**Hand-over after the visit: front axle shaft, long side**

The customer sells spares for medium-duty four-wheel-drive trucks used in forests and quarries. They want a replacement front axle shaft: the jointed shaft that takes drive from the differential, through the axle tube, to the hub of a steered wheel. They expect to sell 20,000 a year.

It must fit the existing axle. Distances run from the steering axis.

- Differential side gear: ANSI B92.1 spline, 35 teeth, 24/48 pitch, 30°, 38.1 mm outside, engaged from 953 to 991 mm. Nothing may pass 1,000 mm.
- Axle oil seal: runs on 39.67 mm diameter at 880 mm.
- Axle tube: mouth 75 mm across, at 100 mm. Mud must be kept out of it.
- Hub: seal on 68 mm diameter, 85 to 93 mm; bearing for a 38.1 mm shaft, 105 to 175 mm; thrust faces at 95 and 192 mm; locking hub with the same spline, 195 to 215 mm. The shaft must come out of the hub for service.
- Each half of the joint turns about its own shaft in a space 155 mm across.

Peak torque is 4,000 N m from the side gear, at any steering angle up to 40° either way. Shocks reach 5 g in any direction. Front drive is engaged only at low speed on loose ground, and drivers accept some pulsing at full lock.

The joint works in mud and water and gets no greasing in service. End play in the joint must stay within 0.10 mm when new. Workshops want to renew its wearing parts with a bench press, in common trade sizes.

One fitter handles the shaft, so they ask for 15 kg at most. Our works cost must stay under €120.

We are a forging and machining shop. We have nothing for rolling splines, and our lathes are too short for a metre-long shaft.

**Design reasoning**

## What the truck asks of the shaft

The hub bearings carry the truck, so the shaft carries torque, its own shocks and the joint's bending at lock. The straight-ahead case is 4,000 N m. At 40° a simple hinged joint raises the torque in its outer half by up to 1/cos 40° = 1.31, to about 5,200 N m. It also bends the inner shaft by up to 4,000 × tan 40° = 3,360 N m: 535 MPa in a 40 mm bar, or √(535² + 3 × 320²) = 770 MPa with the torque, against a yield of about 900 MPa. Endwise shock is small: 16 kg × 5 g ≈ 0.8 kN.

The 38.1 mm splines are fixed, so their roots set the material. At a root diameter of 35.6 mm:

- inner end: 16 × 4,000,000 / (π × 35.6³) = 450 MPa nominal shear
- stub end at full lock: 450 × 1.31 = 590 MPa

42CrMo4 toughened to a yield of about 900 MPa yields in shear near 0.58 × 900 = 520 MPa. The outer spline therefore needs a hardened skin. We allow 600 MPa there.

## Bending the drive through 40°

| Joint | For | Against |
|---|---|---|
| Ball joint with constant speed | Smooth at lock | Ground ball tracks, cage and boot; not renewable with a bench press |
| Two crosses in a coupling | Nearly smooth | Eight bearings; only one of its two centres can lie on the steering axis |
| One cross | Four bearings, pressed in and out | Output runs at 0.77 to 1.31 of input speed at 40° |

Drivers accept pulsing, and the cost limit is tight, so one open cross wins. Its centre lies on the steering axis. Cups of 34.93 mm (1.375 in) and 95.25 mm between the ears are common trade sizes.

The ears end 64 mm from the centre, so the joint is 128 mm wide and sweeps less than 140 mm. Scoops in each yoke's throat make room for the other yoke's ears. They meet at 43.1°, beyond the truck's lock.

## One forging from ear to spline

A separate yoke welded to a 40 mm bar would put the weld under 16 × 4,000,000 / (π × 40³) = 320 MPa of shear, in a steel that needs careful preheating. We upset and forge the inner yoke on its own bar instead. The stub and its yoke are one forging too.

The dies part through both ears, with 6° of draft. Ears 16.4 mm thick remain after machining.

The bar stays at 40 mm for most of its length. The 39.67 mm seal land is peeled and ground.

We can't roll the splines, so they are hobbed. The gaps rise on a 21 mm radius and fade into a 36.8 mm neck, with no undercut to weaken the shaft. The neck sees 410 MPa, or 535 MPa in the stub at lock. That is past the 520 MPa of unhardened steel, so the stub's hardened skin must run on through its neck.

## Forty kilonewtons on each trunnion

The needle rows are centred 50.1 mm from the joint centre: 4,000 N m / 0.1002 m = 40 kN a row, or 52 kN at lock. Forty needles of 2 × 17.8 mm fill each row. With about 17 mm of effective length, their static rating is 44 × (1 − 2/25.6) × 40 × 17 × 2 = 55 kN.

The trunnion is 23.6 mm thick and blends into its root at R10. Nominal bending is highest within that blend: 40 kN × 13 mm / 1,450 mm³ = 360 MPa. Cross and cups need hard races over a tough core, hence case-hardening steel.

## Holding the cups from inside

Rings outside the cups would need a groove inside every ear bore, two of them in a shaft too long for our lathes. C-clips inside the ears need only a flat ground face on the yoke. The cup's groove presses the clip outward against that face. The price is that 6.4 mm of each needle row overhangs the ear.

Cups are a 0.04 mm press fit in the ears. Clips, ear faces, cup grooves, cup floors and trunnion ends are ground, so one clip size gives 0.03 mm of play a side. Our mouldings hold only about 0.1 mm, so the nylon thrust washers are faced after moulding. Facing holds their thickness to ±0.04 mm, which alone could bring the play across a joint to 0.06 + 2 × 0.04 = 0.14 mm. They are therefore sorted in steps of 0.02 mm and paired to suit each joint.

## Grease in, mud out

Each trunnion has a grease pocket 10 mm across and 16 mm deep. Channels in the thrust washer lead from it to the needles. A rubber seal puts two lips on the trunnion and a third on a dust cover, which overlaps the cup mouth by 5 mm. A steel washer keeps the needle ends off the rubber.

A 91 mm slinger stands about 13 mm in front of the 75 mm mouth of the axle tube. It throws mud off but doesn't seal; the mud test must show whether that gap has to be closed.

## Locating the shaft in the hub

The stub's shoulder at 95 mm and a removable ring at 193 mm locate the whole shaft. The inner spline floats in its gear. The ring's groove has a 36 mm floor, above the spline roots, so it cuts only the teeth.

## Pieces at 20,000 shafts a year

| Piece | Material | Process and what it asks |
|---|---|---|
| Inner shaft | 42CrMo4 | Upset, forge, hob, induction harden, grind; draft, centre holes, stock on fits |
| Stub shaft | 50CrMo4 | Forge, turn, hob, induction harden, grind; radius at the shoulder |
| Cross | 16MnCr5 | Forge flat, turn, drill, carburize, grind; parting through the trunnions |
| Cups | 16MnCr5 | Cold extrude, turn grooves, carburize, grind; open straight bore |
| Thrust washers | PA6-GF30 | Mould, face both sides, sort by thickness; even wall |
| Needle washers | Spring steel | Blank from hard strip, tumble; flat |
| Seals | NBR | Compression mould; lips shallow enough to strip |
| Dust covers | TPU | Injection mould; 1° of draft |
| Clips | Spring steel | Blank, grind both faces, tumble |
| Retaining ring | Spring steel | Blank, tumble; open ends with eyes |
| Slinger | DC01 | Blank, draw, size the bore, electrocoat; generous bends |

The needles are bought: DIN 5402-3, 160 to a shaft.

## Putting it together

1. Gauge the ears, cross, cups and clips, and pick the pair of thrust washers that leaves nearest to 0.06 mm of play. Then load each cup with its washer, greased needles, needle washer and seal.
2. Pass the slinger over the inner spline and press it against its cone.
3. Tilt the bare cross into the inner yoke.
4. Push dust covers through the ears, press in the cups and fit the clips from the side.
5. Tilt the stub's yoke over the free trunnions and repeat.
6. Check swing and play, then fit the retaining ring.

## Check against the brief

| Target | Verdict |
|---|---|
| Side gear, 953 to 991 mm; end under 1,000 mm | Met: full teeth from 950 to 993 mm, end at 995 mm |
| Oil seal | Met: 39.67 mm land from 850 to 912 mm |
| Hub seal, bearing, thrust faces and lock | Met in size: 68 mm from 85 to 93 mm, 38.1 mm journal from 100 to 181 mm, faces at 95 and 192.25 mm, full teeth from 190 to 216 mm but for the ring's groove; journal hardness below |
| Removal from the hub | Met: the ring comes off and the spline is no larger than the journal |
| 155 mm space | Met: under 140 mm |
| 40° either way | Met: yokes touch at 43.1° |
| 4,000 N m at any angle | Not met yet: the ear bores are estimated past yield, as below; the rest to be tested |
| 5 g shocks | To be tested |
| Mud, water, no greasing | To be tested |
| Play of 0.10 mm | Met: 0.06 mm as drawn; two sorted washers add up to 0.01 mm each and the choice of pair half a step, so 0.06 + 2 × 0.01 + 0.01 = 0.09 mm at most, which leaves 0.01 mm for gauging; the assembly check rejects any joint beyond 0.10 mm |
| Renewal by press, trade sizes | Met: 34.93 mm cups, 95.25 mm between ears |
| 15 kg | Missed: about 16 kg |
| €120 | Not costed; the single cross, one clip size and common cups serve it |

Thinning the bar to 37 mm would save about 1 kg, but means turning some 750 mm of a shaft that our lathes can't hold, and at full lock the bar would pass its yield: 770 × (40/37)³ = 970 MPa. We ask the customer whether one fitter can take 16 kg.

The tests must watch five places:

- The inner edge of each ear bore is estimated at about 1,030 MPa in a small spot when straight, and 1,350 MPa at full lock. The yoke yields at about 900 MPa, so the edge would give even when straight. Before release the ears need more metal round the bores, where the wall is now about 7.5 mm, and lock and weight must be worked out again.
- The arms of the cross are estimated at about 845 MPa at full lock, against some 850 MPa that they can bear.
- The needle rows have only about 5% in hand at lock.
- The stub's spline roots have only about 2% in hand at lock.
- The stub's journal would reach only 56 HRC in 42CrMo4, where needle bearings ask for 58. The stub is therefore forged in 50CrMo4, which just hardens to 58 but cracks more easily in the quench; trial stubs must be checked for cracks, and for hardness after tempering.

The slinger seat has little grinding stock and may keep patches of forged skin; the dies must leave more there.

The weight waits for the customer's answer: the model that follows has the 40 mm bar and weighs about 16 kg.

design.py (build123d, millimetres) builds the pieces and their assembly, and ends with product, the parts list, where each made piece names the folder of its shop programs. Its other words: bodies: what moves as one, the first standing still; joins: how the copies of a body hold; joints: a tree, each at 0 in the pose drawn; holds_by: the pair that keeps a setting, or hand, or load; stops: copies that meet at the end of a range; order: each copy with the way it comes from, and how far; show: about six seconds of the product at work; stands: false if it is held, hung or bolted down; part_of: the larger machine; yearly: how many are made in a year; spec: the ratings, loads, sizes and flows of such a product; tolerances: datums, sizes and fits that matter, by piece.

FILE: design.py
"""Front steering axle shaft: inner shaft, cross joint on needle rollers, and stub shaft."""
from math import acos, asin, atan, cos, degrees, pi, radians, sin, tan

from build123d import *


# Yokes. Origin at the joint centre, shank along +X, ear bores along Y, dies parted on XY.
LOCK_UP = 95.25  # 3.75 in between the ears, as for the 1550 joint
EAR_R, EAR_IN, EAR_OUT = 25, LOCK_UP / 2, 64
BORE_D, BORE_MOUTH_D = 34.89, 37.5  # ground in line, 0.04 tight on the cups
FORGED_IN, FORGED_OUT, DRAFT, FORGE_R = 43.5, 67.5, 6, 3.5
CREST_X, CREST_R, BACK_X, BACK_Z = 58, 40, 76, 27
FLASH_X, FLASH_L, FLASH_W, FLASH_PROUD = 10, 61, 7, 0.7
FLAT_X, FLAT_R = 25, 5  # where the inner faces of the ears run out
SCOOP_TILT = 50  # the edges of the scoops are left unblended
SCOOP = [(20, 0), (20, 16.5), (47, 28.5, 20), (110, 28.5), (110, 0)]  # room for the other yoke's ear

# Splines: ANSI B92.1, 35 teeth, 24/48 pitch, 30 degrees, flat root, side fit, class 5, for the side gear and the hub lock
TEETH, MODULE, PRESSURE_ANGLE = 35, 25.4 / 24, 30
SPLINE_D, ROOT_D, TOOTH_T = 38.1, 35.6, 1.62  # the tooth is measured on the pitch circle
NECK_D, RAMP_L, RUN_OUT_R, CHAMFER = 36.8, 4, 21, 2  # teeth and gaps fade into the neck
CENTRE_D, CENTRE_DRILL_D, CENTRE_L, CENTRE_ANGLE = 8, 4, 8, 60  # centre holes

# Inner shaft
INNER_L, INNER_SPLINE_L, BAR_D = 995, 45, 40
INNER_SLOPE, INNER_BACK = 8, [(24, FORGED_OUT, 30), (BACK_X, 28, 8)]
THROAT_X = 47
INNER_THROAT = (THROAT_X, 25), (51, 31)  # place and corner radius at the parting and at the crest
HUB_END, HUB_D = 83, 67
SEAT_X, SEAT_END, SEAT_D, SEAT_CONE, SEAT_R = 88.6, 94, 42.1, 10, 3  # the slinger is pressed home against the cone
LAND_D, LAND_X, LAND_END = 39.67, 850, 912  # for the axle's 1.562 in oil seal

# Stub shaft
STUB_L, STUB_SPLINE_L = 218, 28
STUB_SLOPE, STUB_BACK = 4, [(46, 63, 35), (BACK_X, 32, 8)]
EYE_R, EYE_FOOT, EYE_FLARE = 24, 56, 5  # the round boss on each ear
STUB_THROAT = (25.5, 9), (48, 24)
COLLAR_X, COLLAR_END, COLLAR_D = 75, 82, 78
GAP_D, GAP_L, GAP_R, STEP_D, SHOULDER_X, SHOULDER_R = 60, 3, 0.5, 68, 95, 5
JOURNAL_D, JOURNAL_END = 38.1, 181  # for the hub's 1.5 in needle bearing
RING_X, RING_GROOVE_D, RING_GROOVE_W = 193, 36, 1.6
RING_D, RING_T, RING_BORE = 40, 1.5, RING_GROOVE_D - 0.1  # a flat ring, tight on the floor of its groove
LUG_D, LUG_ANGLE, LUG_HOLE, LUG_FILLET = 7.5, 14, 2.5, 1.5  # eyes for pliers: it comes off to let the stub through the hub
LUGS = [Rot(0, 0, side * LUG_ANGLE) * Pos((RING_BORE + LUG_D) / 2, 0) for side in (1, -1)]

# Slinger
SLINGER_X, SLINGER_D, SLINGER_T, SLINGER_R, SLINGER_FIT = 86, 91, 1.5, 3, 0.1  # sized in its bore, 0.1 tight on the ground seat
RIM_H, SLEEVE_H, DISH_D, DISH_W, DISH_H, DISH_R = 5.5, 7.5, 64, 5, 1, 6

# Cross joint. Lengths run from the joint centre along a trunnion.
BODY_R, BODY_T, ARM_D, ARM_FILLET = 26, 35, 31.5, 5
SHOULDER_AT, COVER_SEAT_D, COVER_SEAT_L, COVER_SEAT_R = 31, 28.5, 2.5, 1
ROOT_AT, ROOT_FILLET, TRUNNION_D, TRUNNION_END, TRUNNION_CHAMFER = 36.4, 10, 23.6, 59, 0.5
POCKET_D, POCKET_L = 10, 16  # grease pockets
NEEDLES, NEEDLE_D, NEEDLE_L, NEEDLE_PLAY = 40, 2, 17.8, 0.04  # DIN 5402-3 rollers
KEEPER_T, KEEPER_PLAY = 0.5, 0.3  # the steel washer between needles and seal
WASHER_T, WASHER_HOLE, WASHER_PLAY = 1, 8, 0.3
END_PLAY = 0.03  # a side; ear faces, clips, cup grooves, cup floors and trunnion ends are ground and the thrust washers faced, so one size of clip serves
WASHER_TOLERANCE = 0.005  # plus or minus, on each face of a thrust washer, sorted by thickness in steps of 0.02 and paired to suit each joint
CHANNEL_R, CHANNEL_H = 2, 0.25
CUP_D, CUP_MOUTH, CUP_END = 34.93, 36, 63  # 1.375 in cups, as in the 1480 and 1550 joints
CUP_EDGE_R, RECESS_D, RECESS_H, LEAD_IN = 1, 25, 0.5, 0.5
NOSE_D, NOSE_END, FLOOR_R, DIMPLE_H = 31.8, 41.5, 0.3, 0.2
GROOVE_D, GROOVE_W, GROOVE_R = 33, 1.8, (0.1, 0.4)  # corners under the clip and toward the ear
CLIP_D, CLIP_T, CLIP_MOUTH, CLIP_TIP, CLIP_R = 40, 1.4, 32, 7, 0.3  # square tips to drive it off by
SEAL_L, SEAL_WALL, SEAL_GRIP, LIP_GRIP = 4.5, 1, 0.25, 0.35
LIPS, LIP_ROOT, LIP_TIP = [(1.8, 0.35), (3.8, 0)], 1.1, 0.35  # place of each lip, and how much shorter it is for the trunnion's blend
FLARE_AT, FLARE_H, FLARE_TIP = 2, 1.3, 0.7  # the lip that presses on the dust cover
BEAD_AT, BEAD_W, BEAD_H = 1.5, 1.5, 0.4  # the seal's bead and its groove in the cup
COVER_D, COVER_H, COVER_WALL, COVER_GRIP = 34.2, 10, 0.9, 0.5  # elastic: stretched over its seat, it grips and seals there
FACE_LIP = CUP_MOUTH - SHOULDER_AT - COVER_SEAT_L + LIP_GRIP
RACE_D = TRUNNION_D + 2 * NEEDLE_D + NEEDLE_PLAY
FLOOR_AT = TRUNNION_END + END_PLAY + WASHER_T
CLIP_AT = EAR_IN - CLIP_T

STEER, DROOP = 22.5, 8
STEERING_LOCK, STOP = 40, 43.1  # the truck's lock, and where an ear meets the other yoke's scoop
SLIDE, TILT, TILT_X, TILT_Y, WITHDRAW, SIDESTEP = 14, 22, -11, 54, 33, 3  # how the bare cross is hooked into a yoke


def spline_blank(end, length):
    start = end - length
    return [(start - RAMP_L, NECK_D / 2), (start, SPLINE_D / 2), (end - CHAMFER, SPLINE_D / 2), (end, SPLINE_D / 2 - CHAMFER)]


# Round profiles, as (length, radius) corners; a third number rounds that corner.
HUB = [(CREST_X - 8, 0), (CREST_X - 8, 26), (CREST_X, HUB_D / 2, 10), (HUB_END, HUB_D / 2), (HUB_END, 0)]
SEAT = [(SEAT_X - SEAT_CONE, SEAT_D / 2 + SEAT_CONE), (SEAT_X, SEAT_D / 2, SEAT_R), (SEAT_END, SEAT_D / 2), (SEAT_END + 4, BAR_D / 2)]
INNER_END = [(LAND_X - 4, BAR_D / 2), (LAND_X, LAND_D / 2), (LAND_END, LAND_D / 2), (LAND_END + 5, NECK_D / 2),
             *spline_blank(INNER_L, INNER_SPLINE_L)]
COLLAR = [(CREST_X, 0), (CREST_X, 25), (COLLAR_X - 10, 28, 8), (COLLAR_X, COLLAR_D / 2, 2), (COLLAR_END, COLLAR_D / 2), (COLLAR_END, 0)]
STEP = [(COLLAR_END, STEP_D / 2), (SHOULDER_X - CHAMFER, STEP_D / 2), (SHOULDER_X, STEP_D / 2 - CHAMFER)]
STUB_END = [(SHOULDER_X, JOURNAL_D / 2, SHOULDER_R), (JOURNAL_END, JOURNAL_D / 2), (JOURNAL_END + 2, NECK_D / 2),
            *spline_blank(STUB_L, STUB_SPLINE_L)]
EYE = [(EYE_FOOT, 0), (EYE_FOOT, EYE_R), (FORGED_OUT - EYE_FLARE, EYE_R, FORGE_R), (FORGED_OUT, EYE_R - EYE_FLARE), (FORGED_OUT, 0)]
TRUNNION = [(SHOULDER_AT, ARM_D / 2), (SHOULDER_AT, COVER_SEAT_D / 2, COVER_SEAT_R), (SHOULDER_AT + COVER_SEAT_L, COVER_SEAT_D / 2),
            (ROOT_AT, TRUNNION_D / 2, ROOT_FILLET), (TRUNNION_END - TRUNNION_CHAMFER, TRUNNION_D / 2), (TRUNNION_END, TRUNNION_D / 2 - TRUNNION_CHAMFER)]
GROOVE = [(CLIP_AT, CUP_D / 2), (CLIP_AT, GROOVE_D / 2, GROOVE_R[0]), (CLIP_AT + GROOVE_W, GROOVE_D / 2, GROOVE_R[1]), (CLIP_AT + GROOVE_W, CUP_D / 2)]
DIMPLE = [(FLOOR_AT + DIMPLE_H, 0), (FLOOR_AT + DIMPLE_H, WASHER_HOLE / 2), (FLOOR_AT, POCKET_D / 2)]
RECESS = [(CUP_END, RECESS_D / 2), (CUP_END - RECESS_H, RECESS_D / 2 - 2 * RECESS_H), (CUP_END - RECESS_H, 0)]


def outline(corners):
    """A closed sketch through (u, v) corners; a third number rounds that corner."""
    with BuildSketch() as sketch:
        Polygon(*[c[:2] for c in corners], align=None)
        for u, v, radius in (c for c in corners if len(c) == 3):
            fillet(sketch.vertices().sort_by_distance((u, v, 0))[0], radius)
    return sketch.sketch


def revolved(corners, plane=Plane.XY):
    """The solid that (length, radius) corners sweep about the plane's first axis."""
    with BuildPart() as solid:
        with BuildSketch(plane):
            add(outline(corners))
        revolve(axis=Axis(plane.origin, plane.x_dir))
    return solid.part


def forged_yoke(back, slope, throat, hub):
    """A fork as it leaves the dies, on the round hub of its shaft."""
    crest = EAR_R / cos(radians(slope)) + CREST_X * tan(radians(slope))
    edge = [(-2 * EAR_R, back[0][1]), *back]
    plan = outline([(x, -y, *r) for x, y, *r in edge] + edge[::-1])
    with BuildPart() as yoke:
        extrude(plan, crest, taper=DRAFT)
        with BuildSketch(Plane.XZ):
            with BuildLine():
                nose = CenterArc((0, 0), EAR_R, 180, slope - 90)
                FilletPolyline(nose @ 1, (CREST_X, crest), (BACK_X + 5, BACK_Z), radius=CREST_R)
                Polyline((BACK_X + 5, BACK_Z), (BACK_X + 5, 0), nose @ 0)
            make_face()
        extrude(amount=FORGED_OUT + 1, both=True, mode=Mode.INTERSECT)
        for z, (x, corner) in zip((0, crest), throat):
            with BuildSketch(Plane.XY.offset(z)), Locations((x, 0)):
                RectangleRounded(120, 2 * (FORGED_IN + z * tan(radians(DRAFT))), corner, align=(Align.MAX, Align.CENTER))
        loft(ruled=True, mode=Mode.SUBTRACT)
        crown = yoke.faces().filter_by(lambda f: f.normal_at().Z > 0.9 or f.center().X < -10)
        fillet([e for e in crown.edges() if e.center().Z > 1 and sum(e in f.edges() for f in crown) == 1], FORGE_R)
        with BuildSketch():  # the trimmed flash
            offset(plan, FLASH_PROUD)
            offset(plan, -2, mode=Mode.SUBTRACT)
            with Locations((FLASH_X, 0)):
                Rectangle(FLASH_L, 3 * FORGED_OUT, align=(Align.MIN, Align.CENTER), mode=Mode.INTERSECT)
        extrude(amount=FLASH_W / 2, taper=DRAFT)
        mirror(about=Plane.XY)
        add(revolved(hub))
        for side in (1, -1):
            add(revolved(SCOOP, Plane.XY.rotated((0, side * SCOOP_TILT, 0))), mode=Mode.SUBTRACT)
    return yoke.part


def inner_yoke():
    with BuildPart() as yoke:
        add(forged_yoke(INNER_BACK, INNER_SLOPE, INNER_THROAT, HUB))
        for side in (1, -1):  # draft on the back of the hub
            split(bisect_by=Plane.YZ.offset(HUB_END - 0.5).rotated((0, side * DRAFT, 0)), keep=Keep.BOTTOM)
    return yoke.part


def stub_yoke():
    with BuildPart() as yoke:
        add(forged_yoke(STUB_BACK, STUB_SLOPE, STUB_THROAT, COLLAR))
        with PolarLocations(0, 2, 90):
            add(revolved(EYE))
    return yoke.part


def ear_cuts():
    """What is machined off a yoke: both faces of each ear, and the bores in line."""
    mouth = EAR_OUT - (BORE_MOUTH_D - BORE_D) / 2
    with BuildPart() as cuts:
        with BuildSketch():
            with Locations((FLAT_X, 0)):
                RectangleRounded(120, 2 * EAR_IN, FLAT_R, align=(Align.MAX, Align.CENTER))
            with GridLocations(0, 2 * EAR_OUT + 10, 1, 2):
                Rectangle(120, 10)
        extrude(amount=40, both=True)
        with PolarLocations(0, 2, 90):
            add(revolved([(0, 0), (0, BORE_D / 2), (mouth, BORE_D / 2), (EAR_OUT + 1, BORE_MOUTH_D / 2 + 1), (EAR_OUT + 1, 0)]))
    return cuts.part


def flank(r):
    """Where a gap's involute flank crosses the radius r: along the middle of the gap, and across it."""
    pressure, pitch_d = radians(PRESSURE_ANGLE), MODULE * TEETH
    local = acos(pitch_d / 2 * cos(pressure) / r)
    half = pi / TEETH - TOOTH_T / pitch_d - tan(pressure) + pressure + tan(local) - local
    return r * cos(half), r * sin(half)


def spline_gaps(end, length):
    """The gaps between the teeth, and their run-outs."""
    root, middle, tip = (flank(d / 2) for d in (ROOT_D, MODULE * TEETH, SPLINE_D + 1))
    with BuildPart() as gap:
        with BuildSketch(Plane.YZ.offset(end - length)) as section:
            with BuildLine():
                ThreePointArc(root, middle, tip)
                mirror(about=Plane.XZ)
                Line(root, (root[0], -root[1]))
                Line(tip, (tip[0], -tip[1]))
            make_face()
        extrude(amount=length + 1)
        revolve(section.sketch, Axis((end - length, ROOT_D / 2 + RUN_OUT_R, 0), (0, 0, -1)), 25)
    return [gap.part.rotate(Axis.X, 360 / TEETH * k) for k in range(TEETH)]


def make_inner_shaft():
    with BuildPart() as shaft:
        add(inner_yoke())
        add(ear_cuts(), mode=Mode.SUBTRACT)
        add(revolved([(SEAT_X - SEAT_CONE, 0), *SEAT, *INNER_END, (INNER_L, 0)]))
        add(spline_gaps(INNER_L, INNER_SPLINE_L), mode=Mode.SUBTRACT)
        with Locations(Plane.YZ.offset(INNER_L), -Plane.YZ.offset(THROAT_X)):
            CounterSinkHole(CENTRE_DRILL_D / 2, CENTRE_D / 2, CENTRE_L, CENTRE_ANGLE)
    return shaft.part


def make_stub_shaft():
    with BuildPart() as shaft:
        add(stub_yoke())
        add(ear_cuts(), mode=Mode.SUBTRACT)
        add(revolved([(COLLAR_END, 0), *STEP, *STUB_END, (STUB_L, 0)]))
        with BuildSketch():  # the groove behind the collar, and the ring's
            with Locations((COLLAR_END, GAP_D / 2)):
                RectangleRounded(GAP_L, 12, GAP_R, align=Align.MIN)
            with Locations((RING_X, RING_GROOVE_D / 2)):
                Rectangle(RING_GROOVE_W, 10, align=(Align.CENTER, Align.MIN))
        revolve(axis=Axis.X, mode=Mode.SUBTRACT)
        add(spline_gaps(STUB_L, STUB_SPLINE_L), mode=Mode.SUBTRACT)
        with Locations(Plane.YZ.offset(STUB_L)):
            CounterSinkHole(CENTRE_DRILL_D / 2, CENTRE_D / 2, CENTRE_L, CENTRE_ANGLE)
    return shaft.part


def make_retaining_ring():
    with BuildPart() as ring:
        with BuildSketch() as shape:
            Circle(RING_D / 2)
            Polygon((0, 0), *[2 * lug.position for lug in LUGS], align=None, mode=Mode.SUBTRACT)
            with Locations(*LUGS):
                Circle(LUG_D / 2)
                Circle(LUG_HOLE / 2, mode=Mode.SUBTRACT)
            Circle(RING_BORE / 2, mode=Mode.SUBTRACT)
            fillet(shape.vertices().filter_by(lambda v: abs(Vector(v).length - RING_D / 2) < 0.01 and v.X > 0), LUG_FILLET)
        extrude(amount=RING_T)
    return ring.part


def slinger_face(lift):
    """The back (lift 0) or front (lift SLINGER_T) of the slinger, from its sleeve to its rim."""
    bore, rim = (SEAT_D - SLINGER_FIT) / 2 + lift, SLINGER_D / 2 - SLINGER_T + lift
    return [(SLEEVE_H, bore), (lift, bore, SLINGER_R + SLINGER_T - lift), (lift, DISH_D / 2, DISH_R),
            (lift - DISH_H, DISH_D / 2 + DISH_W, DISH_R), (lift - DISH_H, rim, SLINGER_R + lift), (-RIM_H, rim)]


def make_slinger():
    with BuildPart() as slinger:
        with BuildSketch(Plane.ZX):
            add(outline(slinger_face(SLINGER_T) + slinger_face(0)[::-1]))
        revolve()
    return slinger.part


def cross_body(arm):
    """A flattened ball with four arms that end in the given profile."""
    with BuildPart() as cross:
        Sphere(BODY_R, rotation=(0, 0, 45))
        with PolarLocations(0, 4):
            add(revolved([(BODY_R * 0.7, 0), (BODY_R * 0.7, ARM_D / 2), *arm]))
        roots = cross.faces().filter_by(GeomType.CYLINDER).edges().filter_by(lambda e: abs((e @ 0.5).length - BODY_R) < 0.01)
        fillet(roots, ARM_FILLET)
        Box(4 * TRUNNION_END, 4 * TRUNNION_END, BODY_T, mode=Mode.INTERSECT)
    return cross.part


def make_cross():
    floor, drill_point = TRUNNION_END - POCKET_L, POCKET_D / 2 * tan(radians(20))
    with BuildPart() as cross:
        add(cross_body([*TRUNNION, (TRUNNION_END, 0)]))
        with PolarLocations(0, 4):
            add(revolved([(floor - drill_point, 0), (floor, POCKET_D / 2), (TRUNNION_END, POCKET_D / 2), (TRUNNION_END, 0)]), mode=Mode.SUBTRACT)
    return cross.part


def make_cup():
    inside = [*DIMPLE, (FLOOR_AT, RACE_D / 2, FLOOR_R), (CUP_MOUTH, RACE_D / 2)]
    nose = [(CUP_MOUTH, NOSE_D / 2), (NOSE_END, NOSE_D / 2), (NOSE_END, CUP_D / 2 - LEAD_IN), (NOSE_END + 3 * LEAD_IN, CUP_D / 2)]
    with BuildPart() as cup:
        with BuildSketch(Plane.ZX):
            add(outline([*inside, *nose, *GROOVE, (CUP_END, CUP_D / 2, CUP_EDGE_R), *RECESS]))
            with Locations((CUP_MOUTH + BEAD_AT, 0)):
                Rectangle(BEAD_W, RACE_D / 2 + BEAD_H, align=Align.MIN, mode=Mode.SUBTRACT)
        revolve()
    return cup.part


def make_needle():
    with BuildPart() as needle:
        Cylinder(NEEDLE_D / 2, NEEDLE_L)
    return needle.part


def make_needle_washer():
    with BuildPart() as washer:
        with BuildSketch():
            Circle((RACE_D - KEEPER_PLAY) / 2)
            Circle((TRUNNION_D + KEEPER_PLAY) / 2, mode=Mode.SUBTRACT)
        extrude(amount=KEEPER_T)
    return washer.part


def make_thrust_washer(stock=0):
    """Alike on both faces, so that it goes in either way up."""
    with BuildPart() as washer:
        Cylinder((RACE_D - WASHER_PLAY) / 2, WASHER_T + 2 * stock)
        fillet(washer.edges().filter_by(GeomType.CIRCLE), FLOOR_R + stock)
        Hole(WASHER_HOLE / 2)
        for side, turn in ((1, 0), (-1, 45)):  # grease channels to the needles
            with Locations((0, 0, side * (WASHER_T / 2 + CHANNEL_R - CHANNEL_H))), PolarLocations(0, 2, turn, 180):
                Cylinder(CHANNEL_R, CUP_D, rotation=(0, 90, 0), mode=Mode.SUBTRACT)
    return washer.part


def make_seal():
    """Two lips on the trunnion, one on the dust cover and a bead in the cup, drawn as moulded."""
    out, tip = RACE_D / 2 + SEAL_GRIP, TRUNNION_D / 2 - LIP_GRIP
    lips = [c for at, ease in LIPS for c in ((at - LIP_ROOT, out - SEAL_WALL), (at - LIP_TIP, tip + ease), (at, tip + ease), (at, out - SEAL_WALL))]
    bead = [(BEAD_AT + BEAD_W, out), (BEAD_AT + BEAD_W - BEAD_H, out + BEAD_H), (BEAD_AT + BEAD_H, out + BEAD_H), (BEAD_AT, out)]
    flare = [(-FLARE_AT, out + FLARE_H), (-FACE_LIP, out + FLARE_H - 0.1), (-FACE_LIP, out + FLARE_H - FLARE_TIP)]
    with BuildPart() as seal:
        with BuildSketch(Plane.ZX):
            add(outline([*lips, (SEAL_L, out - SEAL_WALL), (SEAL_L, out), *bead, (0, out), *flare, (0, out - SEAL_WALL)]))
        revolve()
    return seal.part


def make_dust_cover():
    bore, rim = (COVER_SEAT_D - COVER_GRIP) / 2, COVER_D / 2
    foot = rim - COVER_H * tan(radians(1))
    with BuildPart() as cover:
        with BuildSketch(Plane.ZX):
            add(outline([(0, bore + COVER_SEAT_R), (0, foot, 1), (COVER_H, rim), (COVER_H, rim - COVER_WALL),
                         (COVER_SEAT_L, foot - COVER_WALL, 0.4), (COVER_SEAT_L, bore), (COVER_SEAT_R, bore)]))
        revolve()
    return cover.part


def make_clip():
    with BuildPart() as clip:
        with BuildSketch() as shape:
            Circle(CLIP_D / 2)
            Circle(GROOVE_D / 2, mode=Mode.SUBTRACT)
            Rectangle(CLIP_MOUTH, CLIP_D, align=(Align.CENTER, Align.MIN), mode=Mode.SUBTRACT)
            split(bisect_by=Plane.XZ.offset(-CLIP_TIP))
            fillet(shape.vertices().group_by(Axis.Y)[-1], CLIP_R)
        extrude(amount=CLIP_T)
    return clip.part


CENTRE = Pos(0, 0, EAR_OUT)
INNER = CENTRE * Rot(90, 0, 0)
CROSS = CENTRE * Rot(0, 0, -STEER) * Rot(0, 90, 0)

STUB = CENTRE * Rot(0, 0, 180 - STEER) * Rot(0, DROOP, 0)
EARS = [yoke * Rot(side, 0, 0) for yoke in (INNER, STUB) for side in (-90, 90)]  # Z runs out through an ear, X toward its shaft

if __name__ == "__main__":
    cup, needle, washer, keeper = make_cup(), make_needle(), make_thrust_washer(), make_needle_washer()
    seal, cover, clip = make_seal(), make_dust_cover(), make_clip()
    row = [Pos(0, 0, TRUNNION_END - NEEDLE_L / 2) * place for place in PolarLocations((TRUNNION_D + RACE_D) / 4, NEEDLES)]
    assembly = Compound(children=[
        INNER * make_inner_shaft(),  # Inner shaft-1
        INNER * Pos(SLINGER_X, 0, 0) * Rot(0, 90, 0) * make_slinger(),  # Slinger-1
        CROSS * make_cross(),  # Cross-1
        STUB * make_stub_shaft(),  # Stub shaft-1
        STUB * Pos(RING_X - RING_T / 2, 0, 0) * Rot(0, 90, 0) * make_retaining_ring(),  # Retaining ring-1
        *[ear * cup for ear in EARS],  # Cup
        *[ear * Pos(0, 0, FLOOR_AT - WASHER_T / 2) * washer for ear in EARS],  # Thrust washer
        *[ear * place * needle for ear in EARS for place in row],  # Needle
        *[ear * Pos(0, 0, CUP_MOUTH + SEAL_L) * keeper for ear in EARS],  # Needle washer
        *[ear * Pos(0, 0, CUP_MOUTH) * seal for ear in EARS],  # Seal
        *[ear * Pos(0, 0, SHOULDER_AT) * cover for ear in EARS],  # Dust cover
        *[ear * Pos(0, 0, CLIP_AT) * clip for ear in EARS],  # Clip
    ])


def point(place, x=0, y=0, z=0):
    return list((place * Pos(x, y, z)).position)


def way(place, x=0, y=0, z=0):
    return list((place * Pos(x, y, z)).position - place.position)


def needles(n):
    return [f"Needle-{(n - 1) * NEEDLES + k + 1}" for k in range(NEEDLES)]


def bearing(n):
    return [f"Cup-{n}", f"Thrust washer-{n}", *needles(n), f"Needle washer-{n}", f"Seal-{n}", f"Clip-{n}"]


def fit_bearing(n):
    """Push on a dust cover, load a cup, press it through its ear over the trunnion, and clip it."""
    out, inward = way(EARS[n - 1], z=1), way(EARS[n - 1], z=-1)
    loading = [[f"Thrust washer-{n}"], needles(n)[::2], needles(n)[1::2], [f"Needle washer-{n}"], [f"Seal-{n}"]]
    return [{"put": [f"Dust cover-{n}"], "from": out, "travel": 40},
            # grease holds the washer and the needles in the open cup; it is not drawn
            {"group": f"bearing {n}", "steps": [{"put": [f"Cup-{n}"]}, *[{"put": copies, "from": inward, "travel": 30} for copies in loading]]},
            {"put": [f"@bearing {n}"], "from": out, "travel": 40},
            {"put": [f"Clip-{n}"], "from": way(EARS[n - 1], y=-1), "travel": 50}]


def hook(copy, yoke, way_out):
    """Undone, the cross slides into one ear, swings its far trunnion past the other, and is drawn out."""
    radius, creep = 10000, 0.1
    swing = yoke * Rot(0, 0, -TILT) if way_out > 0 else yoke
    return {"put": [copy], "turn": {"at": point(yoke, radius), "axis": way(yoke, z=-way_out), "angle": degrees(SLIDE / radius)},
            "at": point(yoke, TILT_X, TILT_Y if way_out > 0 else TILT_Y - SLIDE), "lead": creep * 360 / TILT,
            "path": [way(yoke, z=-way_out * creep), way(swing, -way_out * SIDESTEP, -way_out * WITHDRAW), way(swing, x=-way_out * 70)]}


def swung(turn):
    """Both hinge angles when the shaft has turned so far at full steering lock."""
    lock, turn = radians(STEERING_LOCK), radians(turn)
    return {"steer": degrees(atan(tan(lock) * cos(turn))) - STEER, "rock": degrees(asin(sin(lock) * sin(turn))) - DROOP}


product = {
    "name": "Front steering axle shaft with cross joint",
    "yearly": 20000,
    "part_of": "driven front steering axle of a truck",
    "stands": False,
    "pieces": {
        "Inner shaft": {"folder": "inner_shaft", "material": "alloy steel 42CrMo4", "finish": "grey steel"},
        "Stub shaft": {"folder": "stub_shaft", "material": "alloy steel 50CrMo4", "finish": "dark grey steel"},
        "Slinger": {"folder": "slinger", "material": "steel DC01", "finish": "black paint"},
        "Retaining ring": {"folder": "retaining_ring", "material": "spring steel", "finish": "steel"},
        "Cross": {"folder": "cross", "material": "case-hardening steel 16MnCr5", "finish": "dark grey steel"},
        "Cup": {"folder": "cup", "material": "case-hardening steel 16MnCr5", "finish": "blackened steel"},
        "Thrust washer": {"folder": "thrust_washer", "material": "PA6-GF30", "finish": "white plastic"},
        "Needle": {"bought": "needle roller DIN 5402-3 2 x 17.8, 60 HRC", "material": "bearing steel 100Cr6", "finish": "steel", "grams": 0.44},
        "Needle washer": {"folder": "needle_washer", "material": "spring steel", "finish": "steel"},
        "Seal": {"folder": "seal", "material": "rubber NBR", "finish": "black rubber"},
        "Dust cover": {"folder": "dust_cover", "material": "TPU", "finish": "black plastic"},
        "Clip": {"folder": "clip", "material": "spring steel", "finish": "blackened steel"},
    },
    "bodies": {
        "inner shaft": ["Inner shaft-1", "Slinger-1", *bearing(1), *bearing(2)],
        "cross": ["Cross-1", *[f"Dust cover-{n}" for n in (1, 2, 3, 4)]],
        "stub": ["Stub shaft-1", "Retaining ring-1", *bearing(3), *bearing(4)],
    },
    "joins": [
        ["Slinger-1", "Inner shaft-1", "press"],
        ["Retaining ring-1", "Stub shaft-1", "snap"],
        *[join for n, shaft in enumerate(2 * ["Inner shaft-1"] + 2 * ["Stub shaft-1"], 1) for join in (
            [f"Cup-{n}", shaft, "press"], [f"Seal-{n}", f"Cup-{n}", "press"],
            [f"Clip-{n}", f"Cup-{n}", "snap"], [f"Dust cover-{n}", "Cross-1", "press"])],
    ],
    "joints": [
        {"name": "steer", "type": "hinge", "on": "inner shaft", "moves": "cross", "at": point(CENTRE), "axis": [0, 0, -1], "range": [-STOP - STEER, STOP - STEER], "holds_by": "load"},
        {"name": "rock", "type": "hinge", "on": "cross", "moves": "stub", "at": point(CENTRE), "axis": way(STUB, y=1), "range": [-STOP - DROOP, STOP - DROOP], "holds_by": "load"},
    ],
    "stops": [{"joint": joint, "at": side * STOP - pose, "between": ["Stub shaft-1", "Inner shaft-1"]} for joint, pose in (("steer", STEER), ("rock", DROOP)) for side in (-1, 1)],
    "order": [
        {"put": ["Inner shaft-1"]},
        {"put": ["Slinger-1"], "from": [1, 0, 0], "travel": INNER_L},
        hook("Cross-1", INNER, 1),
        *fit_bearing(1), *fit_bearing(2),
        hook("Stub shaft-1", STUB, -1),
        *fit_bearing(3), *fit_bearing(4),
        {"put": ["Retaining ring-1"], "from": way(STUB, x=1), "travel": 35},
    ],
    "tolerances": {"Thrust washer": {"features": [  # each land between the grease channels, on both faces
        {"at": point(land, z=side * WASHER_T / 2), "place": WASHER_TOLERANCE} for land in PolarLocations(WASHER_HOLE, 4, 22.5) for side in (1, -1)]}},
    "spec": {"grams": 16000, "size": [1200, None, 2 * EAR_OUT]},
    "show": [
        {"move": swung(180), "seconds": 1.2}, {"move": swung(0), "seconds": 1.4},
        *[{"move": swung(turn), "seconds": 0.14, "steady": True} for turn in range(15, 361, 15)],
        {"move": {"steer": 0, "rock": 0}, "seconds": 0.5},
    ],
}
